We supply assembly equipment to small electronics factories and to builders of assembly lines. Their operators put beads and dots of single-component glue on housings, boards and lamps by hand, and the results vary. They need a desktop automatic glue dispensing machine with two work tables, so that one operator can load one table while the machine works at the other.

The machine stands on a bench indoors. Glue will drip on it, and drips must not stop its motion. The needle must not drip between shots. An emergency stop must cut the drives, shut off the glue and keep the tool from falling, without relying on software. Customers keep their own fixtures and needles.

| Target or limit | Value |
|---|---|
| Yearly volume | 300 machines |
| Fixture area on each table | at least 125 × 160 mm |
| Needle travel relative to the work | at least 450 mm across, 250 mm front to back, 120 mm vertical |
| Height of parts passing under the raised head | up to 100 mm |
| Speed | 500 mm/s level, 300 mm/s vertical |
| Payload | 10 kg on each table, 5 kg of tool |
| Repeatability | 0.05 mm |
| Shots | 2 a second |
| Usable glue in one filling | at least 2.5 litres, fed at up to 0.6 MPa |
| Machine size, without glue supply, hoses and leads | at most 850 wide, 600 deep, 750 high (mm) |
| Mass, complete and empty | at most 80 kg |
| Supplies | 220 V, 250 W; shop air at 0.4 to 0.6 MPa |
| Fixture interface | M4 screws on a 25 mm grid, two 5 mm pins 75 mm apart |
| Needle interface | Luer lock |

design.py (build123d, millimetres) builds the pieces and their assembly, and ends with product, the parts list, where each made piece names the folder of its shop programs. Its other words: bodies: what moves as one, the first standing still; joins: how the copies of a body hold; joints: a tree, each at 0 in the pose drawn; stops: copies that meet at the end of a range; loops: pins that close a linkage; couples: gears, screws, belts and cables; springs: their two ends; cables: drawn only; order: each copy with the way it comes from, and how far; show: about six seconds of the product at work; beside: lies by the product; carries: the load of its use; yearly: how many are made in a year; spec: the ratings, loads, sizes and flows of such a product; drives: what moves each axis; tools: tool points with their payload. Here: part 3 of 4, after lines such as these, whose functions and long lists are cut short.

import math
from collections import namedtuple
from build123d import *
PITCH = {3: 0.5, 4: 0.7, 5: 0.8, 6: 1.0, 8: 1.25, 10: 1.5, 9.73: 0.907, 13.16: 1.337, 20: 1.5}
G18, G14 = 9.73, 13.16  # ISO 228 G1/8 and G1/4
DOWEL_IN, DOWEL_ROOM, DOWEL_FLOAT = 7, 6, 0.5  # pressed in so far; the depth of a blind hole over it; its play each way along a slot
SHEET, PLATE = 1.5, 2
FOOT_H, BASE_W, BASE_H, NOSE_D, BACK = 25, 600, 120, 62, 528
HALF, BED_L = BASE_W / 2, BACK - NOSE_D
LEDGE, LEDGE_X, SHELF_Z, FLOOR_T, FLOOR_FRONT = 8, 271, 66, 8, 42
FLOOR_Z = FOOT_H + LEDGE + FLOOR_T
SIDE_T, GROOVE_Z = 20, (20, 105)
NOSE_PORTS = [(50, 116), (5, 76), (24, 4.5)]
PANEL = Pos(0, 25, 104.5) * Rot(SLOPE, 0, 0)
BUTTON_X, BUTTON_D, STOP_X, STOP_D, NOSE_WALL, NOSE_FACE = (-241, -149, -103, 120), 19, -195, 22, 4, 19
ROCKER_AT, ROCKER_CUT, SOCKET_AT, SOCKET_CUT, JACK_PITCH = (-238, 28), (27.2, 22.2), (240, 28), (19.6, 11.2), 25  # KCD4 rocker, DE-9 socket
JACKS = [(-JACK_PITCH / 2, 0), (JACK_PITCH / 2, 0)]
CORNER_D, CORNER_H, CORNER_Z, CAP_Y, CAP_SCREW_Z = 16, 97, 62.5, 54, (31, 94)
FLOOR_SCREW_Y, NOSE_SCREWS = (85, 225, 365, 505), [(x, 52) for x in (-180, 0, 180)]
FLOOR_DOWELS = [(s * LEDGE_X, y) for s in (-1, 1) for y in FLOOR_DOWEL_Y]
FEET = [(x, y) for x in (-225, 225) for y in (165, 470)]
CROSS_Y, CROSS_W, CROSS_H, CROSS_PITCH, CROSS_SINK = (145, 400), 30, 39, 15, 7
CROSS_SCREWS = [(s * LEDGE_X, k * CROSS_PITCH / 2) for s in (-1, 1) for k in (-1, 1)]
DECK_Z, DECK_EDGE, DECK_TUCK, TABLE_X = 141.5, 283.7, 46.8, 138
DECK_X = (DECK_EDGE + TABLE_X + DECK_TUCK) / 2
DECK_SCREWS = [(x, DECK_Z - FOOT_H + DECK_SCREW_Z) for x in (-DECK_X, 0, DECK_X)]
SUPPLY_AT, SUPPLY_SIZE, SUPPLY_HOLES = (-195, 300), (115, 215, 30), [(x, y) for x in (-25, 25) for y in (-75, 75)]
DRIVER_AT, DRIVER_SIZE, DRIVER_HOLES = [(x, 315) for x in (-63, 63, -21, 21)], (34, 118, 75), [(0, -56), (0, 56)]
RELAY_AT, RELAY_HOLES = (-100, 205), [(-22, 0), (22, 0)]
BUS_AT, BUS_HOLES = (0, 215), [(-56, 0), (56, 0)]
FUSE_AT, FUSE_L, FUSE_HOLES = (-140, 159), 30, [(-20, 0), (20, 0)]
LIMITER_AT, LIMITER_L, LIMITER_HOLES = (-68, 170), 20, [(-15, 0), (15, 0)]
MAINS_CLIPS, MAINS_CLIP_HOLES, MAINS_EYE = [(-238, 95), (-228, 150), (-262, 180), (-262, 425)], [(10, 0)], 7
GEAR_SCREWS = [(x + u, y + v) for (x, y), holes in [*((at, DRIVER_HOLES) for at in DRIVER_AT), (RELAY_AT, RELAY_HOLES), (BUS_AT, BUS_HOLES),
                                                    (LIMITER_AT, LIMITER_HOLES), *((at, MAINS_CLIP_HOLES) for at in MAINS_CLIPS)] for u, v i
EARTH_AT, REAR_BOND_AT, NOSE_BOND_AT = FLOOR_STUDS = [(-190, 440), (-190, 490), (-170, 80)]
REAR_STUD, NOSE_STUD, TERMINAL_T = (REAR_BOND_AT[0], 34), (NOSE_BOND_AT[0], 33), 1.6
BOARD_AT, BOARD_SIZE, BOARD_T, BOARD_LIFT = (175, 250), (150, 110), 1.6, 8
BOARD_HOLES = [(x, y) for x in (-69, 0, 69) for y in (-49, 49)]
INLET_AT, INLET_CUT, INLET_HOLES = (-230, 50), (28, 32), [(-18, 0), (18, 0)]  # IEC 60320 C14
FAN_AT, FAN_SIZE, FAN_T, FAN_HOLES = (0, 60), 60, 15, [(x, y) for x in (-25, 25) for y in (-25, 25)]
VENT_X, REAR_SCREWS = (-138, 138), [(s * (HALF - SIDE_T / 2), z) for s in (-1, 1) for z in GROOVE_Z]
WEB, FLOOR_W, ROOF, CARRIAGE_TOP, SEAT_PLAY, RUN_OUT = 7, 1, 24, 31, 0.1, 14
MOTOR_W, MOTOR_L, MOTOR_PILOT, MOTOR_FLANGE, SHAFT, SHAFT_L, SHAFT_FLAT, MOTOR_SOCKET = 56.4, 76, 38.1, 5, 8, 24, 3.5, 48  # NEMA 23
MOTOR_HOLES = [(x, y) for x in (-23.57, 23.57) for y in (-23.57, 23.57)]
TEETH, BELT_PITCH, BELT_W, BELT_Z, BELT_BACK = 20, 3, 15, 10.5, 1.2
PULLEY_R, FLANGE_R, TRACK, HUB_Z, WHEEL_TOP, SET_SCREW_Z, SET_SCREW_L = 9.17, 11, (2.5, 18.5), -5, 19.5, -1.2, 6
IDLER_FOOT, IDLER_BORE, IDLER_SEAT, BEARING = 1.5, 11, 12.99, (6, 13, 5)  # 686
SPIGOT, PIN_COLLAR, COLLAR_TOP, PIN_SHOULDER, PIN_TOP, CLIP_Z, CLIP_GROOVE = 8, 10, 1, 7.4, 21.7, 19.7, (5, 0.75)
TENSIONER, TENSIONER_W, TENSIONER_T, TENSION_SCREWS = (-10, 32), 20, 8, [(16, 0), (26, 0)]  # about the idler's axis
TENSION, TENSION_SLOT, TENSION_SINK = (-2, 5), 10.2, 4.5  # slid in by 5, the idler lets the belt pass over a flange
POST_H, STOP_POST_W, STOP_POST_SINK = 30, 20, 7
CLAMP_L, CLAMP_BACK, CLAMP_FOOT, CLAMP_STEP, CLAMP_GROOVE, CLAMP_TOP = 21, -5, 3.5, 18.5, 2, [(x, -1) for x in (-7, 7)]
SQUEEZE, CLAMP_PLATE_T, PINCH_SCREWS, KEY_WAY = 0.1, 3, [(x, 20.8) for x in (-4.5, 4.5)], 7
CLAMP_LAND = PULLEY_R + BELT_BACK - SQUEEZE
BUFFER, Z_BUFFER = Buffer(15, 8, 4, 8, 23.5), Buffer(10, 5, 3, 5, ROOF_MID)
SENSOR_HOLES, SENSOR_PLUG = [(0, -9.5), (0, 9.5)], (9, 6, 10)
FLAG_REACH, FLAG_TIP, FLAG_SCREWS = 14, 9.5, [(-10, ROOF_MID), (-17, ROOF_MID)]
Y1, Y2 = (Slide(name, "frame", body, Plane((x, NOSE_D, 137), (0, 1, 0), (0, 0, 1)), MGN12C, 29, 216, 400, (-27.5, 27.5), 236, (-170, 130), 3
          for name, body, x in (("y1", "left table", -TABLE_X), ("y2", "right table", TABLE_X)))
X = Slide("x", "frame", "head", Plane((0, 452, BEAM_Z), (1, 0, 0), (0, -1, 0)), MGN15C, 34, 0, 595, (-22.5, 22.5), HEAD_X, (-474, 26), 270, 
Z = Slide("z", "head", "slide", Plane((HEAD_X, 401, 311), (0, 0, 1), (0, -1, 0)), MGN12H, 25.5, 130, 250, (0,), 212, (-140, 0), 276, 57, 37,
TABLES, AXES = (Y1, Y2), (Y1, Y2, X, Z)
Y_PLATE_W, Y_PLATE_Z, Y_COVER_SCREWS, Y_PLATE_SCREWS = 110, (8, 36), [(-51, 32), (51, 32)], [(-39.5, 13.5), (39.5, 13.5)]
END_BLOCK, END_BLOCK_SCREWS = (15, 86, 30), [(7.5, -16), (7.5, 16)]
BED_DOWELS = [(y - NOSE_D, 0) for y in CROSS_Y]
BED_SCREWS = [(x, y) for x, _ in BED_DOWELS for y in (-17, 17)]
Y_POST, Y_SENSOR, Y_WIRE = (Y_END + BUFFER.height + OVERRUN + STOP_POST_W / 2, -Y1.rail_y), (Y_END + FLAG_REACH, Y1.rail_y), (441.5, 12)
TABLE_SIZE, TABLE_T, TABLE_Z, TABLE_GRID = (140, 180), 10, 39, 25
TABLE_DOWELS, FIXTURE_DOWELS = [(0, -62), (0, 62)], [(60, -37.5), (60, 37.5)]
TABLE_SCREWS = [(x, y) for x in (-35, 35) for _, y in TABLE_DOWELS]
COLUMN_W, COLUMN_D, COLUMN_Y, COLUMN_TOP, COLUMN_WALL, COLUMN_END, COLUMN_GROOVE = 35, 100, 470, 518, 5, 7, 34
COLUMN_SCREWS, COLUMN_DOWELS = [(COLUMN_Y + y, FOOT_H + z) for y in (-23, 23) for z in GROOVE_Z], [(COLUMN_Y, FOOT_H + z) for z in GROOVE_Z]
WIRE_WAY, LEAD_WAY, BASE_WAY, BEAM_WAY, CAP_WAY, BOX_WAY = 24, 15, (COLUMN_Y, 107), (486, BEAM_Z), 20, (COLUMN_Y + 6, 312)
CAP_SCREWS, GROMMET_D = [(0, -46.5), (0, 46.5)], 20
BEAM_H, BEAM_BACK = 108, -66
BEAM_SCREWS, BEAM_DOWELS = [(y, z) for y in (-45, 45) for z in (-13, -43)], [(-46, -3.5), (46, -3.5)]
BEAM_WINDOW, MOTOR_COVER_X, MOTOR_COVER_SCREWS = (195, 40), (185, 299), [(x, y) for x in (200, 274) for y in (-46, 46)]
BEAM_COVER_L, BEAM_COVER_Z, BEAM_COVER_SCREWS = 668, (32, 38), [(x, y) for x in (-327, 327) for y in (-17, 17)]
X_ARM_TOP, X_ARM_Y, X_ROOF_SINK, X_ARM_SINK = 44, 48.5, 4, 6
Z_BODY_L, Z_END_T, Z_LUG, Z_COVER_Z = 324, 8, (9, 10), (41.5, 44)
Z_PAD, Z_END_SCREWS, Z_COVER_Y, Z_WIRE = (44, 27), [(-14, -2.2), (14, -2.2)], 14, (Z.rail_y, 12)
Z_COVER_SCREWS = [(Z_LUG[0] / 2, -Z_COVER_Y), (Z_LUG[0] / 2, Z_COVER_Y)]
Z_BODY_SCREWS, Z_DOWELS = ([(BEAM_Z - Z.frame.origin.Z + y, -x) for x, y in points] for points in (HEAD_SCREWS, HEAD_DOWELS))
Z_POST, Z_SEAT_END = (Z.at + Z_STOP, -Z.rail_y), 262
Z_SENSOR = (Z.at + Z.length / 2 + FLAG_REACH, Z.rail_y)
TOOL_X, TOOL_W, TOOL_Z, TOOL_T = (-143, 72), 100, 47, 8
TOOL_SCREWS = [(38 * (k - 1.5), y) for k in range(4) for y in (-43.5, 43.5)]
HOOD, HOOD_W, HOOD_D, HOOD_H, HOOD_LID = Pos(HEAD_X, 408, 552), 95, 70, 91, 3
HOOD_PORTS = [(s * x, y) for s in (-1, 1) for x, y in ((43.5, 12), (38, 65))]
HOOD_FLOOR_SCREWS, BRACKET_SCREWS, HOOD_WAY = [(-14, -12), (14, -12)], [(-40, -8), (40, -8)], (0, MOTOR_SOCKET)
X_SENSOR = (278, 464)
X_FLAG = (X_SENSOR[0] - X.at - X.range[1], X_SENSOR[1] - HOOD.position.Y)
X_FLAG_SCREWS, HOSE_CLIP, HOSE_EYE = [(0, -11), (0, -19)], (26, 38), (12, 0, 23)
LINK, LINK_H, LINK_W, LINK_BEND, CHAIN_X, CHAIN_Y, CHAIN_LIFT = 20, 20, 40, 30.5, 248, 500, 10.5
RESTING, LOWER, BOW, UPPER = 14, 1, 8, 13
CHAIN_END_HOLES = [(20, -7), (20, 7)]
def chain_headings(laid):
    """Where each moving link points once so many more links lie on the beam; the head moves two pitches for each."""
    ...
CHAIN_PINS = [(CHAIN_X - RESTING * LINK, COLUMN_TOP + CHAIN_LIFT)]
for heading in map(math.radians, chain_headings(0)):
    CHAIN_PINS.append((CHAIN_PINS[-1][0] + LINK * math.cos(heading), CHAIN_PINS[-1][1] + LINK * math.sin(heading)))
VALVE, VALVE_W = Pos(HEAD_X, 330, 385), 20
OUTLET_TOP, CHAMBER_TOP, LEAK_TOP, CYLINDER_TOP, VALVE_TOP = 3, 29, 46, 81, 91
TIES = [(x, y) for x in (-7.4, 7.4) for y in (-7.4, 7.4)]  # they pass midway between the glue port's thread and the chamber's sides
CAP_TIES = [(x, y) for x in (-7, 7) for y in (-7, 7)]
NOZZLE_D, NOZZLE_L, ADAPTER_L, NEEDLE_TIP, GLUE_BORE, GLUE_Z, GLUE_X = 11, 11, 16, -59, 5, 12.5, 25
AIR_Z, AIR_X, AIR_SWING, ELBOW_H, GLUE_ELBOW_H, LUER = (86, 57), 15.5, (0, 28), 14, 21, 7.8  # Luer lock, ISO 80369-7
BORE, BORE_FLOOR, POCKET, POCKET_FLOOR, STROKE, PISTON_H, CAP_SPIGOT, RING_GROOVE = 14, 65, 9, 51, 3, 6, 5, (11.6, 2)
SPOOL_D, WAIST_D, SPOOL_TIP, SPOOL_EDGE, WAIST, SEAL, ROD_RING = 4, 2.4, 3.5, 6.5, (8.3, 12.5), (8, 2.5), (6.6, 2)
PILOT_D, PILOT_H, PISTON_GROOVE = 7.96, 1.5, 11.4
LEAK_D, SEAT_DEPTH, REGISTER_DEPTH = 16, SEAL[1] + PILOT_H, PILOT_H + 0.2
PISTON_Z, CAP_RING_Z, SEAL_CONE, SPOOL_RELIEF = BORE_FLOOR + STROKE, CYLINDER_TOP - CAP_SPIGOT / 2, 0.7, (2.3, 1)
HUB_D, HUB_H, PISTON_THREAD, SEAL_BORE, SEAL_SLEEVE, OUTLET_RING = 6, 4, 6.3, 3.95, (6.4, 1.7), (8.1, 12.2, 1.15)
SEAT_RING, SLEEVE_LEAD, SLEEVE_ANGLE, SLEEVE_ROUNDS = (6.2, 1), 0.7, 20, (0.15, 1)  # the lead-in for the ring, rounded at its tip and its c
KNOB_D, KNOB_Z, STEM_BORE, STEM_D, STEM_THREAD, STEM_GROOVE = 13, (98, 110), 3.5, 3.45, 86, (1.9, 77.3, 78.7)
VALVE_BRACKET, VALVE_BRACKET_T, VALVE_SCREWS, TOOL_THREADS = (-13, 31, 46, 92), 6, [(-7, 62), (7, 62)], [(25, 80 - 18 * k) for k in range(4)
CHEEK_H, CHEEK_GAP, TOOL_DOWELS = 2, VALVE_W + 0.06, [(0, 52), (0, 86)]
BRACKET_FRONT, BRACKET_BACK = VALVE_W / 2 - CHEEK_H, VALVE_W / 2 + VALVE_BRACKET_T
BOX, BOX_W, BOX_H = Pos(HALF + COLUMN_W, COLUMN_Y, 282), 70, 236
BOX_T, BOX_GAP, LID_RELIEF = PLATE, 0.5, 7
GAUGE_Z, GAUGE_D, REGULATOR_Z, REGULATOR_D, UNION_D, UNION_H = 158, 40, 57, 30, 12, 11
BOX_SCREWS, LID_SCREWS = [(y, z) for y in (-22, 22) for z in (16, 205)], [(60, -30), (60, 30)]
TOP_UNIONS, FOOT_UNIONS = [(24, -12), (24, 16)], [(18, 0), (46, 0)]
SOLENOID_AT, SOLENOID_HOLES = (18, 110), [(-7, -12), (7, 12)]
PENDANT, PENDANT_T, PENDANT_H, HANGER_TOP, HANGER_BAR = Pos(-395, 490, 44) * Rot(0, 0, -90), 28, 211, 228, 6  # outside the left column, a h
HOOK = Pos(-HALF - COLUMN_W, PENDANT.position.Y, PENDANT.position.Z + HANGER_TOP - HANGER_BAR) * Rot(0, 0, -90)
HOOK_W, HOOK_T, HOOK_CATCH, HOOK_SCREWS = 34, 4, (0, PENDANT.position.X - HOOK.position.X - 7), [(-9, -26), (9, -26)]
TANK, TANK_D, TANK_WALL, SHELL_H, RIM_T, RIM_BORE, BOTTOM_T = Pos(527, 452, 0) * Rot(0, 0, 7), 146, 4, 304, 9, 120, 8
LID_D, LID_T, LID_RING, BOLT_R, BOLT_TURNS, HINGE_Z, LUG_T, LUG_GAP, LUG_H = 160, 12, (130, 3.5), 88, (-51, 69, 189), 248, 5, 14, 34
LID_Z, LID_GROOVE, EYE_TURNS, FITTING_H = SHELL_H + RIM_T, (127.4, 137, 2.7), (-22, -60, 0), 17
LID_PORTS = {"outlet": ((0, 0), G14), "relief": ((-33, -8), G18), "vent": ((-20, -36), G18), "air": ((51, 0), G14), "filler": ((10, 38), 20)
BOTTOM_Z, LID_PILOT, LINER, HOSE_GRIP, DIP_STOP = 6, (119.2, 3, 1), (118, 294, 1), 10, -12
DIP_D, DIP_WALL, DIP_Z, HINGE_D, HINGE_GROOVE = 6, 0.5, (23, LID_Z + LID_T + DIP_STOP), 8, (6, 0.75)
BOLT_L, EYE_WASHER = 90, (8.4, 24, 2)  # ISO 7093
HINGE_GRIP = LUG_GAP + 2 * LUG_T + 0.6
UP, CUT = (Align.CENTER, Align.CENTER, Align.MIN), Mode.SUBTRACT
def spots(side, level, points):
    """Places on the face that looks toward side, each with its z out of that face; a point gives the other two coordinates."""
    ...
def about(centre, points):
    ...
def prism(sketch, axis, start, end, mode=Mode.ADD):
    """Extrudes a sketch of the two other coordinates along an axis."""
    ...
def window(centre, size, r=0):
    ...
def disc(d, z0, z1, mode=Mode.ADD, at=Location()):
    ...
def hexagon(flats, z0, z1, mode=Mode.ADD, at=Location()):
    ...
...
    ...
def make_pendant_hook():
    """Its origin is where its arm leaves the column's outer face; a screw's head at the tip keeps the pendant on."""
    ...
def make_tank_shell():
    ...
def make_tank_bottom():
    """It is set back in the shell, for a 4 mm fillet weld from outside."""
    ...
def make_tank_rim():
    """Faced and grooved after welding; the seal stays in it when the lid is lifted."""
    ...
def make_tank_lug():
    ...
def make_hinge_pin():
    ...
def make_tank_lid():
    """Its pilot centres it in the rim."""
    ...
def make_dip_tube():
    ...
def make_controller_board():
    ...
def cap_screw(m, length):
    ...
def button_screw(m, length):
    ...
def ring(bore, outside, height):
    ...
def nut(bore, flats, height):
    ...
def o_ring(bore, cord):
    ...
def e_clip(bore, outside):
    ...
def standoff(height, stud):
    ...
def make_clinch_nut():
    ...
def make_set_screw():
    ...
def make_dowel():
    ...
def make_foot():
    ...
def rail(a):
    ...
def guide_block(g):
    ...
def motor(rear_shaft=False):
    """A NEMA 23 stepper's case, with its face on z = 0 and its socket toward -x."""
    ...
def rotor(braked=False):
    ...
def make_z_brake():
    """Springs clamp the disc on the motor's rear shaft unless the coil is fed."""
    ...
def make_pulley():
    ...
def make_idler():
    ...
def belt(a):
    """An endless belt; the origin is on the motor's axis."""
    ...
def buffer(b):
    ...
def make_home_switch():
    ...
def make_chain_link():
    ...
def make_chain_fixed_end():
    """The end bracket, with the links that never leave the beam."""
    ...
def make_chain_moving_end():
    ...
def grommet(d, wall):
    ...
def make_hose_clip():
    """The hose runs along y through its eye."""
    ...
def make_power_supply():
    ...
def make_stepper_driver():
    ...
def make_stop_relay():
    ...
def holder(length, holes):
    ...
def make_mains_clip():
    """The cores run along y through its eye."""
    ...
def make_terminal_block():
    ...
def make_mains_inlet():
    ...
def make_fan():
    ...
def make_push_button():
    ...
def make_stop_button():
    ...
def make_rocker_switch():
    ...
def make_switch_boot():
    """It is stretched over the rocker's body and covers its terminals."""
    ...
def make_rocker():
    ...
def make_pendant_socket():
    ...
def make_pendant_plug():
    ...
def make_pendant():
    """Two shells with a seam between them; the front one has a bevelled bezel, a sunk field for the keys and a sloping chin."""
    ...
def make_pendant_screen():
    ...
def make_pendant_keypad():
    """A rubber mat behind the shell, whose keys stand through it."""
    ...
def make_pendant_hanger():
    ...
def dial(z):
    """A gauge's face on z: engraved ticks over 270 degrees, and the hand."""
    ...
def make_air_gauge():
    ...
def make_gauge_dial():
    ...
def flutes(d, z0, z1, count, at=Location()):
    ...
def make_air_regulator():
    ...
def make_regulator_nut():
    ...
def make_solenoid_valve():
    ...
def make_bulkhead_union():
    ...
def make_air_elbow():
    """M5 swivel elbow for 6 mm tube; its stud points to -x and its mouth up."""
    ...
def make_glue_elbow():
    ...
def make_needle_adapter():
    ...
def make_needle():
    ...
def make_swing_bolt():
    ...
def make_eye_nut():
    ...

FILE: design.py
def make_outlet_fitting():
    """A socket with shoulder, ferrule and nut at each end: the dip tube's under the lid, the hose's above it."""
    under = -LID_T - LID_PILOT[1]
    with BuildPart() as p:
        turned([(4.5, under - 3), (4.5, under), (G14 / 2, under), (G14 / 2, 0), (5.5, 0), (5.5, FITTING_H)])
        hexagon(10, under - 11, under - 2)
        hexagon(15, 0, 5)
        hexagon(13, 7, FITTING_H - 1)
        turned([(DIP_D / 2, under - 11), (DIP_D / 2, DIP_STOP), (GLUE_BORE / 2, DIP_STOP), (GLUE_BORE / 2, FITTING_H - HOSE_GRIP), (4, FITTING_H - HOSE_GRIP), (4, FITTING_H)], CUT)
    return p.part


def make_tank_liner():
    """It holds the glue, and is lifted out through the rim by two holes."""
    d, height, wall = LINER
    with BuildPart() as p:
        disc(d, 0, height)
        disc(d - 2 * wall, wall, height, CUT)
        disc(12, -d, d, CUT, Pos(0, 0, height - 12) * Rot(90, 0, 0))
    return p.part


def make_strainer():
    with BuildPart() as p:
        turned([(9, -5), (9, 4), (6, 6), (6, 10)])
        disc(DIP_D, 0, 10, CUT)
        disc(DIP_D - 2 * DIP_WALL, -5, 0, CUT)
    return p.part


def make_relief_valve():
    with BuildPart() as p:
        turned([(G18 / 2, -8), (G18 / 2, 0), (6.5, 0), (6.5, 32), (4, 35), (4, 39), (4.8, 39), (4.8, 54), (4, 55)])
        hexagon(15, 0, 16)
        hexagon(14, 25, 30)
        disc(7, 0, 18, at=Pos(0, 0, 11) * Rot(0, -90, 0))
        disc(4, -8, 6, CUT)
    return p.part


def make_vent_valve():
    with BuildPart() as p:
        turned([(G18 / 2, -8), (G18 / 2, 0), (5.5, 0), (5.5, 10), (9, 10), (9, 17), (7.5, 18), (7, 29), (2, 29), (2, 37)])
        hexagon(13, 0, 7)
        flutes(14.5, 19, 29, 8)
        disc(4, -8, 6, CUT)
    return p.part


def make_filler_plug():
    with BuildPart() as p:
        turned([(10, -10), (10, 0), (14, 0), (14, 15), (12.5, 17)])
        flutes(28, 3, 17, 12)
    return p.part


def make_tank_regulator():
    """Air enters on top; the knob is on the left and the gauge on the right."""
    side = Pos(0, 0, 29) * Rot(0, 90, 0)
    with BuildPart() as p:
        turned([(G14 / 2, -10), (G14 / 2, 0), (5.5, 0), (5.5, 57), (4, 57), (4, 60), (6.5, 60), (6.5, 62)])
        hexagon(17, 0, 7)
        prism(window((0, 0), (25, 28), 3), "Z", 9, 50)
        turned([(10, -34), (12, -32), (12, -15), (9, -15), (9, 0), (6, 0), (6, 27), (19, 27), (21, 29), (21, 50), (19, 50), (19, 47)], at=[side])
        hexagon(14, 18, 25, at=side)
        flutes(24, -34, -17, 12, side)
        with Locations(side):
            dial(47)
        disc(4, -10, 62, CUT)
    return p.part


# ======================================================================== assembly


def on(a, x=0, y=0, z=0):
    """A place in an axis's frame."""
    return a.frame.location * Pos(x, y, z)


def ends(a, length):
    """The two ends of an axis's body, each with its x pointing inward."""
    return [on(a), on(a, length) * Rot(0, 0, 180)]


def each(frames, places):
    return [frame * place for frame in frames for place in places]


BASE, FLOOR = Pos(0, 0, FOOT_H), Pos(0, 0, FLOOR_Z)
SIDES = (("-X", -1), ("+X", 1))
MOTORS = [on(a, a.motor, 0, -WEB) for a in AXES]
IDLERS = [on(a, a.idler) for a in AXES]
CLAMPS = [on(a, a.at + a.clamp) for a in AXES]
SADDLES = [on(a, a.at) for a in TABLES]
Y_ENDS = [end for a in TABLES for end in ends(a, BED_L)]
SENSORS = [on(Y1, *Y_SENSOR, FLOOR_W), on(Y2, *Y_SENSOR, FLOOR_W), Pos(*X_SENSOR, COLUMN_TOP), on(Z, *Z_SENSOR, FLOOR_W)]
FLAGS = [on(a, a.at + a.length / 2, a.rail_y) for a in (Y1, Y2, Z)]
BEARINGS = [on(a, a.idler, 0, z) for a in AXES for z in (IDLER_FOOT, WHEEL_TOP - BEARING[2])]
CAPS = [Pos(s * (HALF + COLUMN_W / 2), COLUMN_Y, COLUMN_TOP) for s in (-1, 1)]
ROCKER, SOCKET = each([BASE], spots("-Y", NOSE_FACE, [ROCKER_AT, SOCKET_AT]))
INLET, FAN = each([BASE], spots("+Y", BACK + PLATE, [INLET_AT]) + spots("-Y", BACK, [FAN_AT]))
GAUGE, REGULATOR = each([BOX], spots("-Y", -COLUMN_D / 2, [(BOX_W / 2, GAUGE_Z), (BOX_W / 2, REGULATOR_Z)]))
UNION_SPOTS = spots("+Z", BOX_H, TOP_UNIONS) + spots("-Z", 0, FOOT_UNIONS)
ELBOWS = [VALVE * Pos(VALVE_W / 2, 0, z) * Rot(swing, 0, 0) for z, swing in zip(AIR_Z, AIR_SWING)]
CHAIN_START = Pos(CHAIN_X, CHAIN_Y, COLUMN_TOP + CHAIN_LIFT) * Rot(0, 0, 180)
CHAIN_END = Pos(CHAIN_PINS[-1][0], CHAIN_Y, CHAIN_PINS[-1][1])
LINKS = [Pos(x, CHAIN_Y, z) * Rot(0, -heading, 0) for (x, z), heading in zip(CHAIN_PINS, chain_headings(0))]
STOP_POSTS = [on(a, *p, FLOOR_W) for a, p in ((Y1, Y_POST), (Y2, Y_POST), (Z, Z_POST))]
BONDS = each([BASE], spots("-Y", BACK, [REAR_STUD]) + spots("+Z", LEDGE, [NOSE_STUD]))
LIP_SEALS = each([VALVE], spots("-Z", OUTLET_TOP + SEAT_DEPTH, [(0, 0)]) + spots("+Z", CHAMBER_TOP - SEAT_DEPTH, [(0, 0)]))
BOLT_SPOTS = [Rot(0, 0, turn) * Pos(BOLT_R, 0, HINGE_Z) for turn in BOLT_TURNS]
HINGES = each([TANK], BOLT_SPOTS)
HINGE_PINS = each(HINGES, spots("+Y", -LUG_GAP / 2 - LUG_T, [(0, 0)]))
PORT = {name: TANK * Pos(*centre, LID_Z + LID_T) for name, (centre, _) in LID_PORTS.items()}

if __name__ == "__main__":
    m3 = {length: cap_screw(3, length) for length in (4, 8, 10, 12, 14, 16, 20, 25, 50)}
    m4 = {length: cap_screw(4, length) for length in (8, 10, 12, 16, 30)}
    m5x12, m5x16, m5x40, m6x16, m6x30 = cap_screw(5, 12), cap_screw(5, 16), cap_screw(5, 40), cap_screw(6, 16), cap_screw(6, 30)
    b3x6, b3x8, b4x8, b4x10, b4x12 = button_screw(3, 6), button_screw(3, 8), button_screw(4, 8), button_screw(4, 10), button_screw(4, 12)
    washer, dowel, m3_nut, clinch_nut = ring(4.3, 9, 0.8), make_dowel(), nut(3, 5.5, 2.4), make_clinch_nut()

    def copies(piece, places):
        return [place * piece for place in places]

    assembly = Compound(children=[
        FLOOR * make_floor_plate(),  # Floor plate-1
        Pos(-HALF, NOSE_D, FOOT_H) * make_left_side(),  # Left side-1
        Pos(HALF, NOSE_D, FOOT_H) * make_right_side(),  # Right side-1
        *copies(m5x16, spots("-Z", FOOT_H, [(s * LEDGE_X, y) for s in (-1, 1) for y in FLOOR_SCREW_Y] + NOSE_SCREWS)),  # Floor screw
        *copies(dowel, spots("+Z", FOOT_H + LEDGE - DOWEL_IN, FLOOR_DOWELS)),  # Floor dowel
        *copies(make_foot(), spots("+Z", 0, FEET)),  # Foot
        *copies(make_cross_member(), [BASE * Pos(0, y, SHELF_Z) for y in CROSS_Y]),  # Cross member
        *copies(m5x40, each([BASE * Pos(0, y, SHELF_Z) for y in CROSS_Y], spots("+Z", CROSS_H - CROSS_SINK, CROSS_SCREWS))),  # Cross screw
        *copies(dowel, spots("+Z", FOOT_H + SHELF_Z - DOWEL_IN, [(s * LEDGE_X, y) for s in (-1, 1) for y in CROSS_Y])),  # Cross dowel
        *copies(make_corner_block(), [BASE * Pos(s * HALF, NOSE_D, CORNER_Z) * Rot(0, 90 - 90 * s, 0) for s in (-1, 1)]),  # Corner block
        *copies(m4[16], each([BASE], spots("-Y", NOSE_D - CORNER_D + 8, REAR_SCREWS))),  # Corner screw
        BASE * make_nose(),  # Nose-1
        *copies(make_nose_cap(), [BASE * Pos(s * (HALF - PLATE / 2), 0, 0) for s in (-1, 1)]),  # Nose cap
        *copies(b3x8, [BASE * p for side, s in SIDES for p in spots(side, s * HALF, NOSE_PORTS)]),  # Nose cap screw
        *copies(b4x10, [BASE * p for side, s in SIDES for p in spots(side, s * HALF, [(CAP_Y, z) for z in CAP_SCREW_Z])]),  # Nose side screw
        *copies(make_side_deck(), [Pos(s * DECK_X, NOSE_D + BED_L / 2, DECK_Z) for s in (-1, 1)]),  # Side deck
        Pos(0, NOSE_D + BED_L / 2, DECK_Z) * make_middle_deck(),  # Middle deck-1
        BASE * Pos(0, BACK, 0) * make_rear_panel(),  # Rear panel-1
        *copies(b4x10, each([BASE], spots("+Y", BACK + PLATE, REAR_SCREWS))),  # Rear screw
        *copies(ring(3.2, 6, 0.4), each([BASE], spots("+Y", BACK + PLATE, DECK_SCREWS))),  # Deck earth washer
        *copies(b3x6, each([BASE], spots("+Y", BACK + PLATE + 0.4, DECK_SCREWS))),  # Deck screw

        *copies(make_push_button(), [BASE * PANEL * Pos(x, 0, 0) for x in BUTTON_X]),  # Push button
        *copies(nut(BUTTON_D, 22, 3), [BASE * PANEL * Pos(x, 0, -NOSE_WALL - 3) for x in BUTTON_X]),  # Button nut
        BASE * PANEL * Pos(STOP_X, 0, 0) * ring(STOP_D + 0.3, 41, 1),  # Stop legend disc-1
        BASE * PANEL * Pos(STOP_X, 0, 1) * make_stop_button(),  # Emergency stop button-1
        BASE * PANEL * Pos(STOP_X, 0, -NOSE_WALL - 5) * nut(STOP_D, 27, 5),  # Stop nut-1
        ROCKER * make_rocker_switch(),  # Mains switch-1
        ROCKER * make_rocker(),  # Rocker-1
        ROCKER * make_switch_boot(),  # Switch boot-1
        SOCKET * make_pendant_socket(),  # Pendant socket-1
        *copies(standoff(5, 5), each([SOCKET], spots("+Z", 1, JACKS))),  # Jack post
        INLET * make_mains_inlet(),  # Mains inlet-1
        *copies(b3x8, each([INLET], spots("+Z", 3, INLET_HOLES))),  # Inlet screw
        *copies(m3_nut, each([INLET], spots("-Z", -PLATE, INLET_HOLES))),  # Inlet nut
        FAN * make_fan(),  # Fan-1
        *copies(m3[20], each([FAN], spots("-Z", -PLATE, FAN_HOLES))),  # Fan screw
        *copies(m3_nut, each([FAN], spots("+Z", FAN_T, FAN_HOLES))),  # Fan nut
        FLOOR * Pos(SUPPLY_AT) * make_power_supply(),  # Power supply-1
        *copies(ring(4.3, 9, 1), spots("-Z", FLOOR_Z - FLOOR_T, about(SUPPLY_AT, SUPPLY_HOLES))),  # Supply washer
        *copies(m4[12], spots("-Z", FLOOR_Z - FLOOR_T - 1, about(SUPPLY_AT, SUPPLY_HOLES))),  # Supply screw
        *copies(make_stepper_driver(), spots("+Z", FLOOR_Z, DRIVER_AT)),  # Stepper driver
        FLOOR * Pos(RELAY_AT) * make_stop_relay(),  # Stop relay-1
        FLOOR * Pos(BUS_AT) * make_terminal_block(),  # Terminal block-1
        FLOOR * Pos(FUSE_AT) * holder(FUSE_L, FUSE_HOLES),  # Fuse holder-1

        FLOOR * Pos(LIMITER_AT) * holder(LIMITER_L, LIMITER_HOLES),  # Inrush limiter-1
        *copies(make_mains_clip(), spots("+Z", FLOOR_Z, MAINS_CLIPS)),  # Mains clip
        *copies(m4[10], spots("+Z", FLOOR_Z + 3, GEAR_SCREWS)),  # Chassis screw
        *copies(ring(4.3, 10, TERMINAL_T), spots("+Z", FLOOR_Z, FLOOR_STUDS) + BONDS),  # Earth terminal
        *copies(m4[8], [*spots("+Z", FLOOR_Z + TERMINAL_T, FLOOR_STUDS), BONDS[0] * Pos(0, 0, -PLATE) * Rot(180, 0, 0)]),  # Earth screw
        BONDS[1] * Pos(0, 0, -LEDGE) * Rot(180, 0, 0) * m4[16],  # Nose earth screw-1
        *copies(nut(4, 7, 3.2), each(BONDS, [Pos(0, 0, TERMINAL_T)])),  # Earth nut
        *copies(standoff(BOARD_LIFT, 6), spots("+Z", FLOOR_Z, about(BOARD_AT, BOARD_HOLES))),  # Board standoff
        FLOOR * Pos(*BOARD_AT, BOARD_LIFT) * make_controller_board(),  # Controller board-1
        *copies(b3x6, spots("+Z", FLOOR_Z + BOARD_LIFT + BOARD_T, about(BOARD_AT, BOARD_HOLES))),  # Board screw

        *copies(motor(), MOTORS[:3]),  # Stepper motor
        *copies(rotor(), MOTORS[:3]),  # Stepper rotor
        MOTORS[3] * Rot(0, 0, 180) * motor(rear_shaft=True),  # Z stepper motor-1
        MOTORS[3] * rotor(braked=True),  # Z stepper rotor-1
        MOTORS[3] * Rot(0, 0, 180) * make_z_brake(),  # Z brake-1
        *copies(m4[12], each(MOTORS, spots("-Z", -MOTOR_FLANGE - 0.8, MOTOR_HOLES))),  # Motor screw
        *copies(washer, each(MOTORS, spots("-Z", -MOTOR_FLANGE, MOTOR_HOLES))),  # Mount washer
        *copies(make_tensioner(), IDLERS),  # Tensioner
        *copies(washer, each(IDLERS, spots("+Z", FLOOR_W - TENSION_SINK, TENSION_SCREWS))),  # Tensioner washer
        *copies(m4[12], each(IDLERS, spots("+Z", FLOOR_W - TENSION_SINK + 0.8, TENSION_SCREWS))),  # Tensioner screw
        *copies(make_pulley(), [on(a, a.motor) for a in AXES]),  # Pulley
        *copies(make_set_screw(), each([on(a, a.motor) for a in AXES], spots("+X", SHAFT_FLAT + SET_SCREW_L, [(0, SET_SCREW_Z)]) + spots("+Y", SHAFT / 2 + SET_SCREW_L, [(0, SET_SCREW_Z)]))),  # Set screw
        *copies(make_idler_pin(), IDLERS),  # Idler pin
        *copies(make_idler(), IDLERS),  # Idler
        *copies(ring(BEARING[0], 8.2, BEARING[2]), BEARINGS),  # Bearing inner ring
        *copies(ring(8.6, BEARING[1], BEARING[2]), BEARINGS),  # Bearing outer ring
        *copies(ring(BEARING[0] + 0.2, 8, WHEEL_TOP - IDLER_FOOT - 2 * BEARING[2]), each(BEARINGS[::2], [Pos(0, 0, BEARING[2])])),  # Bearing spacer
        *copies(e_clip(CLIP_GROOVE[0], 11), [on(a, a.idler, 0, CLIP_Z) for a in AXES]),  # Idler clip
        *copies(belt(Y1), [on(a, a.motor) for a in TABLES]),  # Y belt
        on(X, X.motor) * belt(X),  # X belt-1
        on(Z, Z.motor) * belt(Z),  # Z belt-1
        *copies(make_belt_clamp(), CLAMPS),  # Belt clamp
        *copies(make_clamp_plate(), CLAMPS),  # Clamp plate
        *copies(b3x8, each(CLAMPS, spots("+Y", CLAMP_LAND + CLAMP_PLATE_T, PINCH_SCREWS))),  # Pinch screw
        *copies(m3[10], each(CLAMPS, spots("+Z", CARRIAGE_TOP - 3.5, CLAMP_TOP))),  # Carrier screw
        *copies(rail(Y1), [on(a, a.rail_mid, s * a.rail_y) for a in TABLES for s in (-1, 1)]),  # Y rail
        *copies(rail(X), [on(X, X.rail_mid, s * X.rail_y) for s in (-1, 1)]),  # X rail
        *copies(rail(Z), [on(Z, Z.rail_mid, s * Z.rail_y) for s in (-1, 1)]),  # Z rail
        *copies(guide_block(Y1.guide), [on(a, a.at + x, s * a.rail_y) for a in TABLES for s in (-1, 1) for x in a.blocks]),  # Y guide block
        *copies(guide_block(X.guide), [on(X, X.at + x, s * X.rail_y) for s in (-1, 1) for x in X.blocks]),  # X guide block
        *copies(guide_block(Z.guide), [on(Z, Z.at, s * Z.rail_y) for s in (-1, 1)]),  # Z guide block
        *copies(m3[10], each([on(Y1), on(Y2)], spots("+Z", Y1.guide.height - 4.5, rail_screws(Y1)))),  # Y rail screw
        *copies(m3[10], each([on(X)], spots("+Z", X.guide.height - 4.5, rail_screws(X)))),  # X rail screw
        *copies(m3[10], each([on(Z)], spots("+Z", Z.guide.height - 4.5, rail_screws(Z)))),  # Z rail screw
        *copies(buffer(BUFFER), [on(a, a.at) * p for a in AXES[:3] for p in buffer_spots(a)]),  # Buffer
        *copies(buffer(Z_BUFFER), each([on(Z, Z.at)], buffer_spots(Z))),  # Z buffer
        *copies(make_stop_post(), STOP_POSTS),  # Stop post
        *copies(m6x30, each(STOP_POSTS, [Pos(0, 0, POST_H - STOP_POST_SINK)])),  # Stop post screw
        *copies(make_home_switch(), SENSORS),  # Home switch
        *copies(b3x8, each(SENSORS, spots("+Z", 2.5, SENSOR_HOLES))),  # Switch screw
        *copies(make_home_flag(), FLAGS),  # Home flag
        *copies(b3x6, each(FLAGS, spots("+X", SHEET, FLAG_SCREWS))),  # Flag screw

        *copies(make_y_bed(), [on(a) for a in TABLES]),  # Y bed
        *copies(m4[10], each([on(a) for a in TABLES], spots("+Z", FLOOR_W - 4.5, BED_SCREWS))),  # Bed screw
        *copies(dowel, each([on(a) for a in TABLES], spots("+Z", -WEB - DOWEL_IN, BED_DOWELS))),  # Bed dowel
        *copies(grommet(LEAD_WAY, WEB + FLOOR_W), each([on(a) for a in TABLES], spots("-Z", FLOOR_W, [Y_WIRE]))),  # Bed grommet
        *copies(make_y_end_block(), Y_ENDS),  # Y end block
        *copies(m4[30], each(Y_ENDS, spots("+Z", FLOOR_W + END_BLOCK[2] - 7, END_BLOCK_SCREWS))),  # End block screw
        *copies(make_y_end_plate(), Y_ENDS),  # Y end plate
        *copies(b4x10, each(Y_ENDS, spots("-X", -PLATE, Y_PLATE_SCREWS))),  # End plate screw
        *copies(make_y_cover(), [on(a) for a in TABLES]),  # Y cover
        *copies(b3x8, each(Y_ENDS, spots("-X", -PLATE, Y_COVER_SCREWS))),  # Y cover screw
        *copies(make_saddle(), SADDLES),  # Saddle
        *copies(m3[16], each(SADDLES, spots("+Z", CARRIAGE_TOP - 5, block_screws(Y1)))),  # Saddle screw
        *copies(make_table(), each(SADDLES, [Pos(0, 0, TABLE_Z)])),  # Table
        *copies(m4[12], each(SADDLES, spots("+Z", TABLE_Z + TABLE_T - 5, TABLE_SCREWS))),  # Table screw
        *copies(dowel, each(SADDLES, spots("+Z", TABLE_Z - DOWEL_IN, TABLE_DOWELS))),  # Table dowel

        Pos(-HALF, COLUMN_Y, FOOT_H) * make_left_column(),  # Left column-1
        Pos(HALF, COLUMN_Y, FOOT_H) * make_right_column(),  # Right column-1
        *copies(m6x16, [p for side, s in SIDES for p in spots(side, s * (HALF + COLUMN_WALL), COLUMN_SCREWS)]),  # Column screw
        *copies(dowel, [p for side, s in SIDES for p in spots(side, s * (HALF - 7.5), COLUMN_DOWELS)]),  # Column dowel
        CAPS[0] * make_column_cap(),  # Column cap-1
        CAPS[1] * make_entry_cap(),  # Entry cap-1
        CAPS[1] * Pos(0, CAP_WAY, 0) * grommet(GROMMET_D, SHEET),  # Column grommet-1
        *copies(grommet(WIRE_WAY, SIDE_T + COLUMN_WALL), [p for side, s in SIDES for p in spots(side, -s * (HALF + COLUMN_WALL), [BASE_WAY])]),  # Base grommet
        *copies(grommet(WIRE_WAY, COLUMN_WALL), spots("+X", -HALF - COLUMN_WALL, [BEAM_WAY])),  # Beam grommet
        *copies(grommet(LEAD_WAY, COLUMN_WALL), spots("+X", HALF + COLUMN_W - COLUMN_WALL, [BOX_WAY])),  # Box grommet
        *copies(b3x8, each(CAPS, spots("+Z", SHEET, CAP_SCREWS))),  # Column cap screw
        on(X) * make_beam(),  # Beam-1
        *copies(m6x16, [p for side, s in SIDES for p in spots(side, s * (HALF + COLUMN_WALL), on_column(BEAM_SCREWS))]),  # Beam screw
        *copies(dowel, [p for side, s in SIDES for p in spots(side, s * (HALF - 7.5), on_column(BEAM_DOWELS))]),  # Beam dowel
        on(X) * make_beam_cover(),  # Beam cover-1
        *copies(b4x12, each([on(X)], spots("+Z", BEAM_COVER_Z[1], BEAM_COVER_SCREWS))),  # Beam cover screw
        on(X, MOTOR_COVER_X[0], 0, BEAM_BACK) * make_motor_cover(),  # Motor cover-1
        *copies(b3x6, each([on(X)], spots("-Z", BEAM_BACK - SHEET, MOTOR_COVER_SCREWS))),  # Motor cover screw
        on(X, X.at) * make_x_carriage(),  # X carriage-1
        *copies(m3[14], each([on(X, X.at)], spots("+Z", CARRIAGE_TOP - X_ROOF_SINK, block_screws(X, [-1])))),  # Carriage screw
        *copies(m3[25], each([on(X, X.at)], spots("+Z", X_ARM_TOP - X_ARM_SINK, block_screws(X, [1])))),  # Carriage arm screw

        on(Z) * make_z_body(),  # Z body-1
        *copies(m5x12, each([on(Z)], spots("+Z", FLOOR_W - 3.5, Z_BODY_SCREWS))),  # Z body screw
        *copies(dowel, each([on(Z)], spots("+Z", -WEB - 6.5, Z_DOWELS))),  # Z dowel
        *copies(make_z_end_plate(), ends(Z, Z_BODY_L)),  # Z end plate
        *copies(m4[10], each(ends(Z, Z_BODY_L), spots("-X", 4.5 - Z_END_T, Z_END_SCREWS))),  # Z end screw
        *copies(grommet(LEAD_WAY, Z_END_T), each([on(Z)], spots("-X", Z_BODY_L + Z_END_T, [Z_WIRE]))),  # Head grommet
        on(Z) * make_z_cover(),  # Z cover-1
        *copies(b3x8, each(ends(Z, Z_BODY_L), spots("+Z", Z_COVER_Z[1], Z_COVER_SCREWS))),  # Z cover screw
        on(Z, Z.at) * make_z_slider(),  # Z slider-1
        *copies(m3[16], each([on(Z, Z.at)], spots("+Z", CARRIAGE_TOP - 5, block_screws(Z)))),  # Slider screw
        on(Z, Z.at, 0, TOOL_Z) * make_tool_plate(),  # Tool plate-1
        *copies(m4[10], each([on(Z, Z.at)], spots("+Z", TOOL_Z + TOOL_T - 4, TOOL_SCREWS))),  # Tool plate screw
        HOOD * make_motor_hood(),  # Motor hood-1
        HOOD * make_hood_floor(),  # Hood floor-1
        HOOD * Pos(0, 0, HOOD_H) * make_chain_bracket(),  # Chain bracket-1
        *copies(b3x8, each([HOOD], spots("-Z", -SHEET, HOOD_PORTS) + spots("+Z", HOOD_H + HOOD_LID, HOOD_PORTS + BRACKET_SCREWS) + spots("+Y", SHEET, HOOD_FLOOR_SCREWS))),  # Hood screw
        HOOD * Pos(*HOOD_WAY, HOOD_H) * grommet(GROMMET_D, HOOD_LID),  # Hood grommet-1
        HOOD * Pos(*HOSE_CLIP, HOOD_H + HOOD_LID) * make_hose_clip(),  # Hose clip-1
        HOOD * Pos(*HOSE_CLIP, HOOD_H + HOOD_LID + 3) * b3x6,  # Hose clip screw-1
        HOOD * Pos(*X_FLAG, -SHEET) * make_x_flag(),  # X flag-1
        *copies(b3x6, each([HOOD], spots("-Z", -2 * SHEET, about(X_FLAG, X_FLAG_SCREWS)))),  # X flag screw
        *copies(clinch_nut, each([HOOD], spots("+Z", 0, about(X_FLAG, X_FLAG_SCREWS)))),  # X flag nut
        CHAIN_START * make_chain_fixed_end(),  # Chain fixed end-1
        *copies(make_chain_link(), LINKS),  # Chain link
        CHAIN_END * make_chain_moving_end(),  # Chain moving end-1
        *copies(b3x8, spots("+Z", COLUMN_TOP + 3, about((CHAIN_X, CHAIN_Y), CHAIN_END_HOLES)) + each([CHAIN_END], spots("-Z", 7.5, CHAIN_END_HOLES))),  # Chain screw

        VALVE * make_valve_bracket(),  # Valve bracket-1
        *copies(dowel, each([VALVE], spots("-Y", BRACKET_BACK + DOWEL_IN, TOOL_DOWELS))),  # Tool dowel
        *copies(m4[10], each([VALVE], spots("-Y", BRACKET_FRONT + 4.5, TOOL_THREADS[:2]))),  # Bracket screw
        *copies(m3[8], each([VALVE], spots("+Y", BRACKET_BACK - 3.2, VALVE_SCREWS))),  # Valve screw
        VALVE * make_valve_outlet(),  # Valve outlet-1
        VALVE * make_valve_chamber(),  # Valve chamber-1
        VALVE * make_leak_check_body(),  # Leak check body-1
        VALVE * make_valve_cylinder(),  # Valve cylinder-1
        VALVE * make_valve_cap(),  # Valve cap-1
        *copies(m3[50], each([VALVE], spots("-Z", 0, TIES))),  # Tie screw
        *copies(m3[12], each([VALVE], spots("+Z", VALVE_TOP - 3, CAP_TIES))),  # Valve cap screw
        *copies(make_lip_seal(), LIP_SEALS),  # Lip seal
        *copies(o_ring(*SEAT_RING), each(LIP_SEALS, [Pos(0, 0, SEAL_SLEEVE[1] - SEAT_RING[1] / 2)])),  # Seat seal
        VALVE * Pos(0, 0, OUTLET_TOP - OUTLET_RING[2] / 2) * o_ring(9, 1.5),  # Outlet seal-1
        VALVE * make_valve_spool(),  # Valve spool-1
        VALVE * Pos(0, 0, PISTON_Z) * make_valve_piston(),  # Valve piston-1
        VALVE * Pos(0, 0, POCKET_FLOOR) * make_valve_spring(),  # Valve spring-1
        *copies(o_ring(11.5, 1.5), [VALVE * Pos(0, 0, z) for z in (PISTON_Z + PISTON_H / 2, CAP_RING_Z)]),  # Piston seal
        VALVE * Pos(0, 0, LEAK_TOP + PILOT_H + ROD_RING[1] / 2) * o_ring(3.7, 1.5),  # Rod seal-1
        VALVE * make_stroke_knob(),  # Stroke knob-1
        VALVE * Pos(0, 0, (STEM_GROOVE[1] + STEM_GROOVE[2]) / 2) * o_ring(1.8, 1),  # Stem seal-1
        VALVE * Pos(0, 0, VALVE_TOP) * nut(5, 8, 2.5),  # Stroke lock nut-1
        *copies(make_air_elbow(), ELBOWS),  # Air elbow
        VALVE * Pos(VALVE_W / 2, 0, GLUE_Z) * make_glue_elbow(),  # Glue elbow-1
        VALVE * Pos(0, 0, -NOZZLE_L) * make_needle_adapter(),  # Needle adapter-1
        VALVE * Pos(0, 0, -NOZZLE_L - ADAPTER_L) * make_needle(),  # Needle-1

        BOX * make_air_box(),  # Air box-1
        *copies(b4x8, each([BOX], spots("+X", BOX_T, BOX_SCREWS))),  # Air box screw
        BOX * Pos(BOX_W, 0, 0) * make_air_box_lid(),  # Air box lid-1
        *copies(b3x8, each([BOX], spots("+Z", BOX_H, LID_SCREWS) + spots("-Z", 0, LID_SCREWS))),  # Lid screw
        *copies(clinch_nut, each([BOX], spots("-Z", BOX_H - 2 * BOX_T, LID_SCREWS) + spots("+Z", 2 * BOX_T, LID_SCREWS))),  # Lid nut
        GAUGE * make_air_gauge(),  # Air gauge-1
        GAUGE * make_gauge_dial(),  # Gauge dial-1
        GAUGE * Pos(0, 0, -BOX_T - 5) * ring(GAUGE_D, 47, 5),  # Gauge nut-1
        REGULATOR * make_air_regulator(),  # Air regulator-1
        REGULATOR * make_regulator_nut(),  # Regulator nut-1
        BOX * Pos(BOX_T, *SOLENOID_AT) * make_solenoid_valve(),  # Solenoid valve-1
        *copies(m3[25], each([BOX], spots("+X", BOX_T + 18, about(SOLENOID_AT, SOLENOID_HOLES)))),  # Solenoid screw
        *copies(make_bulkhead_union(), each([BOX], UNION_SPOTS)),  # Bulkhead union
        *copies(nut(UNION_D, 14, 4), [BOX * p * Pos(0, 0, -BOX_T - 4) for p in UNION_SPOTS]),  # Union nut

        HOOK * make_pendant_hook(),  # Pendant hook-1
        *copies(b4x10, each([HOOK], spots("-Y", -HOOK_T, HOOK_SCREWS))),  # Hook screw
        HOOK * Pos(HOOK_CATCH) * m3[4],  # Hook tip screw-1
        PENDANT * make_pendant(),  # Pendant-1
        PENDANT * make_pendant_screen(),  # Pendant screen-1
        PENDANT * make_pendant_keypad(),  # Pendant keypad-1
        PENDANT * make_pendant_hanger(),  # Pendant hanger-1
        *copies(make_pendant_plug(), [SOCKET * Pos(0, 0, 6), PENDANT * Rot(0, 180, 0)]),  # Pendant plug

        TANK * make_tank_shell(),  # Tank shell-1
        TANK * Pos(0, 0, BOTTOM_Z) * make_tank_bottom(),  # Tank bottom-1
        TANK * Pos(0, 0, BOTTOM_Z + BOTTOM_T) * make_tank_liner(),  # Tank liner-1
        TANK * Pos(0, 0, SHELL_H) * make_tank_rim(),  # Tank rim-1
        *copies(make_tank_lug(), each(HINGES, [Pos(0, s * (LUG_GAP + LUG_T) / 2, 0) for s in (-1, 1)])),  # Tank lug
        *copies(make_swing_bolt(), HINGES),  # Swing bolt
        *copies(make_hinge_pin(), HINGE_PINS),  # Hinge pin
        *copies(e_clip(HINGE_GROOVE[0], 12), each(HINGE_PINS, [Pos(0, 0, HINGE_GRIP)])),  # Hinge clip
        TANK * Pos(0, 0, LID_Z) * make_tank_lid(),  # Tank lid-1
        TANK * Pos(0, 0, LID_Z - LID_GROOVE[2] / 2) * o_ring(*LID_RING),  # Lid seal-1
        *copies(ring(*EYE_WASHER), each(HINGES, [Pos(0, 0, LID_Z + LID_T - HINGE_Z)])),  # Eye nut washer
        *copies(make_eye_nut(), [p * Pos(0, 0, LID_Z + LID_T + EYE_WASHER[2] - HINGE_Z) * Rot(0, 0, turn) for p, turn in zip(HINGES, EYE_TURNS)]),  # Eye nut
        PORT["outlet"] * make_outlet_fitting(),  # Outlet fitting-1
        TANK * Pos(0, 0, DIP_Z[0]) * make_dip_tube(),  # Dip tube-1
        TANK * Pos(0, 0, DIP_Z[0]) * make_strainer(),  # Strainer-1
        PORT["relief"] * make_relief_valve(),  # Relief valve-1
        PORT["vent"] * make_vent_valve(),  # Vent valve-1
        PORT["filler"] * make_filler_plug(),  # Filler plug-1
        PORT["air"] * make_tank_regulator(),  # Tank regulator-1
    ])


# ======================================================================== pieces


def made(material, finish, *names):
    return {name: {"folder": name.lower().replace(" ", "_"), "material": material, "finish": finish} for name in names}


def standard(size, *names):
    return {name: {"bought": size} for name in names}


def screws(size, *names):
    """A2-70. Those of the axes, the head and the valve go in with medium thread lock."""
    return {name: {"bought": size, "material": "stainless steel 304", "finish": "stainless steel"} for name in names}


def unit(name, finish, grams, *threads, material="steel"):
    return {"bought": name, "finish": finish, "material": material, "grams": grams, **({"threads": list(threads)} if threads else {})}


def male(d, z0, z1, at=(0, 0), pitch=None):
    return {"male": True, "d": d, "pitch": pitch or PITCH[d], "from": [*at, z0], "to": [*at, z1]}


def female(*sizes, **more):
    return {**male(*sizes, **more), "male": False}


def side_stud(d, length):
    return {"male": True, "d": d, "pitch": PITCH[d], "from": [0, 0, 0], "to": [-length, 0, 0]}


def guide(letter, a, size, rail_grams, block_grams):
    g, name = a.guide, f"linear guide {size}, rail {a.rail_l} long"
    holes = [female(3, g.top, g.top - g.thread, (i * g.holes[0] / 2, j * g.holes[1] / 2)) for i in (-1, 1) for j in (-1, 1)]
    return {f"{letter} rail": unit(name, "steel", rail_grams), f"{letter} guide block": unit(name, "steel", block_grams, *holes)}


def belting(a):
    length = 2 * (a.motor - a.idler) + TEETH * BELT_PITCH
    return unit(f"toothed belt HTD 3M, 3 mm pitch, {BELT_W} wide, {length} long, endless, glass cord", "black rubber", round(0.04 * length), material="rubber")


def buffering(b, grams):
    return unit(f"polyurethane buffer {b.d} x {b.height}, 80 Shore A, with M{b.thread} stud", "black rubber", grams, male(b.thread, 0, -b.stud), material="rubber")


SILVER, GREY, DARK, BLUE, TANK_GREY = "#e4e6ee anodised aluminium", "#74767f anodised aluminium", "#3f434e paint", "#0a96c8 anodised aluminium", "#34353d paint"
BLACK, ORANGE, CHAIN_GREY = "black plastic", "#d9792b plastic", "#35353b plastic"
MOTOR = "stepper motor NEMA 23, 57 x 76, 2 N m, 3 A"
BRAKE_MOTOR = f"{MOTOR}, with power-off brake 1.5 N m, 24 V 5 W"
CHAIN, TEACH = "cable chain 15 x 30, R38, with end brackets", "teach pendant with 3.2 inch screen and keypad, RS-232, 5 V"
MAINS_SWITCH, PANEL_GAUGE = "rocker switch KCD4, two poles, 250 V 16 A", "panel pressure gauge 40 mm, 0 to 1 MPa"

PIECES = {
    **made("aluminium 6063-T6", SILVER, "Nose", "Y bed", "Y cover", "Saddle", "Left column", "Right column", "Beam", "Beam cover", "Z body", "Z cover"),
    **made("aluminium 6063-T6", GREY, "Left side", "Right side", "Motor hood"),
    **made("aluminium 6061-T6", SILVER, "Table", "X carriage", "Z slider", "Z end plate", "Tool plate", "Valve bracket"),
    **made("aluminium 6061-T6", "aluminium", "Cross member", "Corner block", "Y end block", "Tensioner", "Belt clamp", "Stop post"),
    **made("aluminium 6061-T6", BLUE, "Valve cylinder", "Valve cap"),
    **made("mild steel S235", "zinc steel", "Floor plate", "Pendant hook"),
    **made("structural steel S355", "zinc steel", "Clamp plate"),
    **made("alloy steel 42CrMo4", "zinc steel", "Hinge pin"),
    **made("mild steel S235", TANK_GREY, "Tank shell", "Tank bottom", "Tank rim", "Tank lug", "Tank lid"),
    **made("steel DC01", DARK, "Nose cap", "Rear panel", "Y end plate", "Column cap", "Entry cap", "Motor cover", "Hood floor", "Chain bracket", "Air box lid"),
    **made("steel DC01", "#d5d8e4 paint", "Air box"),
    **made("stainless steel 304", "stainless steel", "Side deck", "Middle deck", "Home flag", "X flag", "Dip tube", "Valve spring"),
    **made("stainless steel 303", "stainless steel", "Valve outlet", "Valve chamber", "Leak check body", "Valve piston", "Stroke knob"),
    **made("stainless steel 420", "stainless steel", "Valve spool"),
    **made("steel C45", "blackened steel", "Idler pin"),
    **made("PTFE", "white plastic", "Lip seal"),
    **made("FR4", "green plastic", "Controller board"),
    **screws("ISO4762 M3x4", "Hook tip screw"),
    **screws("ISO4762 M3x8", "Valve screw"),
    **screws("ISO4762 M3x10", "Carrier screw", "Y rail screw", "X rail screw", "Z rail screw"),
    **screws("ISO4762 M3x12", "Valve cap screw"),
    **screws("ISO4762 M3x14", "Carriage screw"),
    **screws("ISO4762 M3x16", "Saddle screw", "Slider screw"),
    **screws("ISO4762 M3x20", "Fan screw"),
    **screws("ISO4762 M3x25", "Carriage arm screw", "Solenoid screw"),
    **screws("ISO4762 M3x50", "Tie screw"),
    **screws("ISO4762 M4x8", "Earth screw"),
    **screws("ISO4762 M4x10", "Chassis screw", "Bed screw", "Z end screw", "Tool plate screw", "Bracket screw"),
    **screws("ISO4762 M4x12", "Motor screw", "Tensioner screw", "Table screw", "Supply screw"),  # the supply takes 3 mm of screw at most
    **screws("ISO4762 M4x16", "Corner screw", "Nose earth screw"),
    **screws("ISO4762 M4x30", "End block screw"),
    **screws("ISO4762 M5x12", "Z body screw"),
    **screws("ISO4762 M5x16", "Floor screw"),
    **screws("ISO4762 M5x40", "Cross screw"),
    **screws("ISO4762 M6x16", "Column screw", "Beam screw"),
    **screws("ISO4762 M6x30", "Stop post screw"),
    **screws("ISO7380 M3x6", "Board screw", "Flag screw", "Motor cover screw", "Hose clip screw", "X flag screw", "Deck screw"),
    **screws("ISO7380 M3x8", "Inlet screw", "Nose cap screw", "Switch screw", "Y cover screw", "Column cap screw", "Z cover screw", "Hood screw", "Chain screw", "Pinch screw", "Lid screw"),
    **screws("ISO7380 M4x8", "Air box screw"),
    **screws("ISO7380 M4x10", "Nose side screw", "Rear screw", "End plate screw", "Hook screw"),
    **screws("ISO7380 M4x12", "Beam cover screw"),
    **screws(f"ISO4026 M4x{SET_SCREW_L}", "Set screw"),
    **standard("ISO7089 M4", "Mount washer", "Tensioner washer"),  # bought captive on their screws
    **standard("ISO4032 M3", "Inlet nut", "Fan nut"),
    **standard("ISO4032 M4", "Earth nut"),
    **standard("CLINCH M3", "X flag nut", "Lid nut"),
    **standard("ISO4035 M5", "Stroke lock nut"),
    **standard("ISO2338 4x12", "Column dowel", "Beam dowel", "Z dowel", "Floor dowel", "Cross dowel", "Bed dowel", "Table dowel", "Tool dowel"),
    **standard("DIN6799 5", "Idler clip"),
    **standard("DIN6799 6", "Hinge clip"),
    **standard("BEARING 686", "Bearing inner ring", "Bearing outer ring"),
    **standard("ORING 11.5x1.5", "Piston seal"),
    **standard("ORING 3.7x1.5", "Rod seal"),
    **standard("ORING 1.8x1", "Stem seal"),
    **{name: {"bought": f"ORING {size}", "material": "rubber FKM"} for name, size in (("Lid seal", "130x3.5"), ("Seat seal", "6.2x1"), ("Outlet seal", "9x1.5"))},
    "Bearing spacer": unit("spacer sleeve 6.2 x 8 x 8", "steel", 1.3),

    "Supply washer": unit("conical washer DIN 6796 M4", "zinc steel", 0.4),
    "Deck earth washer": unit("toothed washer DIN 6797 M3, captive", "stainless steel", 0.05, material="stainless steel 304"),
    "Eye nut washer": unit("large washer ISO 7093 M8", "stainless steel", 6, material="stainless steel 304"),
    **guide("Y", Y1, "MGN12C", 260, 34),
    **guide("X", X, "MGN15C", 630, 59),
    **guide("Z", Z, "MGN12H", 163, 54),
    "Y belt": belting(Y1),
    "X belt": belting(X),
    "Z belt": belting(Z),
    "Stepper motor": unit(MOTOR, "black paint", 800),
    "Stepper rotor": unit(MOTOR, "steel", 300),
    "Z stepper motor": unit(BRAKE_MOTOR, "black paint", 800),
    "Z stepper rotor": unit(BRAKE_MOTOR, "steel", 330),
    "Z brake": unit(BRAKE_MOTOR, "black paint", 420),
    "Pulley": unit("toothed pulley HTD 3M, 20 teeth, for a 15 mm belt, bore 8, with hub and flanges", "aluminium", 13,
                   *({**female(4, 0, 0), "from": [FLANGE_R * x, FLANGE_R * y, SET_SCREW_Z], "to": [SHAFT_FLAT * x, SHAFT_FLAT * y, SET_SCREW_Z]} for x, y in ((1, 0), (0, 1))),
                   material="aluminium"),
    "Idler": unit("toothed idler HTD 3M, 20 teeth, for a 15 mm belt, with flanges and two 13 mm seats", "aluminium", 7, material="aluminium"),
    "Buffer": buffering(BUFFER, 4),
    "Z buffer": buffering(Z_BUFFER, 1),
    "Home switch": unit("slotted optical home switch, 5 mm slot, NPN, 5 V, with a keyed 3-way socket", BLACK, 4, material="PBT"),
    "Foot": unit("levelling foot 44 mm, M10, with lock nut and pad", BLACK, 110, male(10, FLOOR_Z - FLOOR_T, FLOOR_Z)),
    "Chain link": unit(CHAIN, CHAIN_GREY, 5, material="PA6"),
    "Chain fixed end": unit(CHAIN, CHAIN_GREY, 7 + 5 * RESTING, material="PA6"),  # one piece with the links that never leave the beam
    "Chain moving end": unit(CHAIN, CHAIN_GREY, 7, material="PA6"),
    **{f"{name} grommet": unit(f"rubber grommet {d} for a wall of {wall}", "black rubber", 2, material="rubber") for name, d, wall in (
        ("Column", GROMMET_D, SHEET), ("Hood", GROMMET_D, HOOD_LID), ("Base", WIRE_WAY, SIDE_T + COLUMN_WALL), ("Beam", WIRE_WAY, COLUMN_WALL),
        ("Box", LEAD_WAY, COLUMN_WALL), ("Bed", LEAD_WAY, WEB + FLOOR_W), ("Head", LEAD_WAY, Z_END_T))},
    "Hose clip": unit("stand-off hose clip 14 mm", "white plastic", 2, material="PA6"),
    "Push button": unit("metal push button 19 mm, 1 NO, 24 V 2 A", "chrome", 22, male(BUTTON_D, 0, -20, pitch=1)),
    "Button nut": unit("panel nut M19x1", "chrome", 3, female(BUTTON_D, 0, 3, pitch=1)),
    "Stop legend disc": unit("yellow legend disc 22 x 41", "#ecd21c plastic", 1, material="ABS"),
    "Emergency stop button": unit("emergency stop button 22 mm, latching, NC, 24 V 5 A", "#cf2c3c plastic", 40, male(STOP_D, 0, -18, pitch=1), material="PA6"),
    "Stop nut": unit("panel nut M22x1", "zinc steel", 4, female(STOP_D, 0, 5, pitch=1)),
    "Mains switch": unit(MAINS_SWITCH, BLACK, 13, material="PA6"),
    "Rocker": unit(MAINS_SWITCH, "#c4162a plastic", 2, material="PC"),
    "Pendant socket": unit("D-sub socket DE-9, panel mount", "steel", 7),
    "Jack post": unit("D-sub jack post M3x5", "steel", 1, male(3, 0, -5), female(3, 5, 0.8)),
    "Pendant plug": unit("D-sub plug DE-9 moulded on the pendant's cable", ORANGE, 18, *(male(3, 0, -3.5, p) for p in JACKS), material="PVC"),
    "Pendant": unit(TEACH, "#2e2e36 plastic", 310, *(female(3, 0, 4.5, p) for p in JACKS), material="ABS"),
    "Pendant screen": unit(TEACH, "#07090f plastic", 25, material="PC"),
    "Pendant keypad": unit(TEACH, "#b9d3ee plastic", 15, material="silicone"),
    "Pendant hanger": unit(TEACH, ORANGE, 4, material="ABS"),
    "Mains inlet": unit("IEC C14 mains inlet with filter and 4 A fuse, 250 V", BLACK, 60, material="PA6"),
    "Fan": unit("fan 60 x 15, 24 V 2 W", BLACK, 40, material="PBT"),
    "Power supply": unit("enclosed power supply LRS-350-24, 220 V to 24 V 14.6 A, with terminal cover", "aluminium", 760, *(female(4, 0, 5, p) for p in SUPPLY_HOLES), material="aluminium"),
    "Stepper driver": unit("microstep driver DM542, 24 V 4.2 A", "black paint", 230, material="aluminium"),
    "Stop relay": unit("power relay, flange mount, coil 24 V, contact 30 A, AgSnO2 for 200 A inrush", BLACK, 45, material="PBT"),
    "Terminal block": unit("terminal block, 2 x 5 ways, 30 A", BLACK, 70, material="PA6"),
    "Fuse holder": unit("covered fuse holder with fuse 5 x 20, 2 A", BLACK, 8, material="PA6"),
    "Inrush limiter": unit("inrush limiter, wirewound resistor 0.1 ohm 10 W, in a ceramic case", "white paint", 14, material="ceramic"),
    "Mains clip": unit("screw-down cable clip 7 mm", "white plastic", 1, material="PA6"),
    "Switch boot": unit("insulating boot 27 x 22", "black rubber", 4, material="rubber"),
    "Earth terminal": unit("earth ring terminal M4 with toothed washer", "brass", 1, material="brass"),
    "Board standoff": unit("hex standoff M3x8, male to female", "brass", 1, male(3, 0, -6), female(3, BOARD_LIFT, 0.8), material="brass"),
    "Air gauge": unit(PANEL_GAUGE, "black paint", 60, male(GAUGE_D, 0, -22, pitch=1)),
    "Gauge dial": unit(PANEL_GAUGE, "white paint", 4, material="aluminium"),
    "Gauge nut": unit("ring nut M40x1", "aluminium", 6, female(GAUGE_D, 0, 5, pitch=1), material="aluminium"),
    "Air regulator": unit("air regulator AR2000, 0.05 to 0.85 MPa", "#5b5e69 plastic", 200, male(REGULATOR_D, -BOX_T, 7, pitch=1.5), material="aluminium"),
    "Regulator nut": unit("ring nut M30x1.5", "#4a4c56 plastic", 4, female(REGULATOR_D, 0, 6, pitch=1.5), material="acetal"),
    "Solenoid valve": unit("solenoid valve 5/2 4V110, 24 V 3 W, with push-in fittings", "aluminium", 120, material="aluminium"),
    "Bulkhead union": unit("push-in bulkhead union 6 to 4 mm, M12x1", "chrome", 14, male(UNION_D, 0, -14, pitch=1), material="brass"),
    "Union nut": unit("panel nut M12x1", "chrome", 2, female(UNION_D, 0, 4, pitch=1), material="brass"),
    "Air elbow": unit("push-in swivel elbow M5 to 6 mm", "chrome", 6, side_stud(5, 3), material="brass"),
    "Glue elbow": unit("swivel elbow G1/8 to 8 mm hose", "#1479e0 plastic", 8, side_stud(G18, 5), material="PP"),
    "Needle adapter": unit("Luer lock adapter M6", "chrome", 10, male(6, 0, 5), female(LUER, -ADAPTER_L, 5 - ADAPTER_L, pitch=2.5), material="stainless steel 303"),
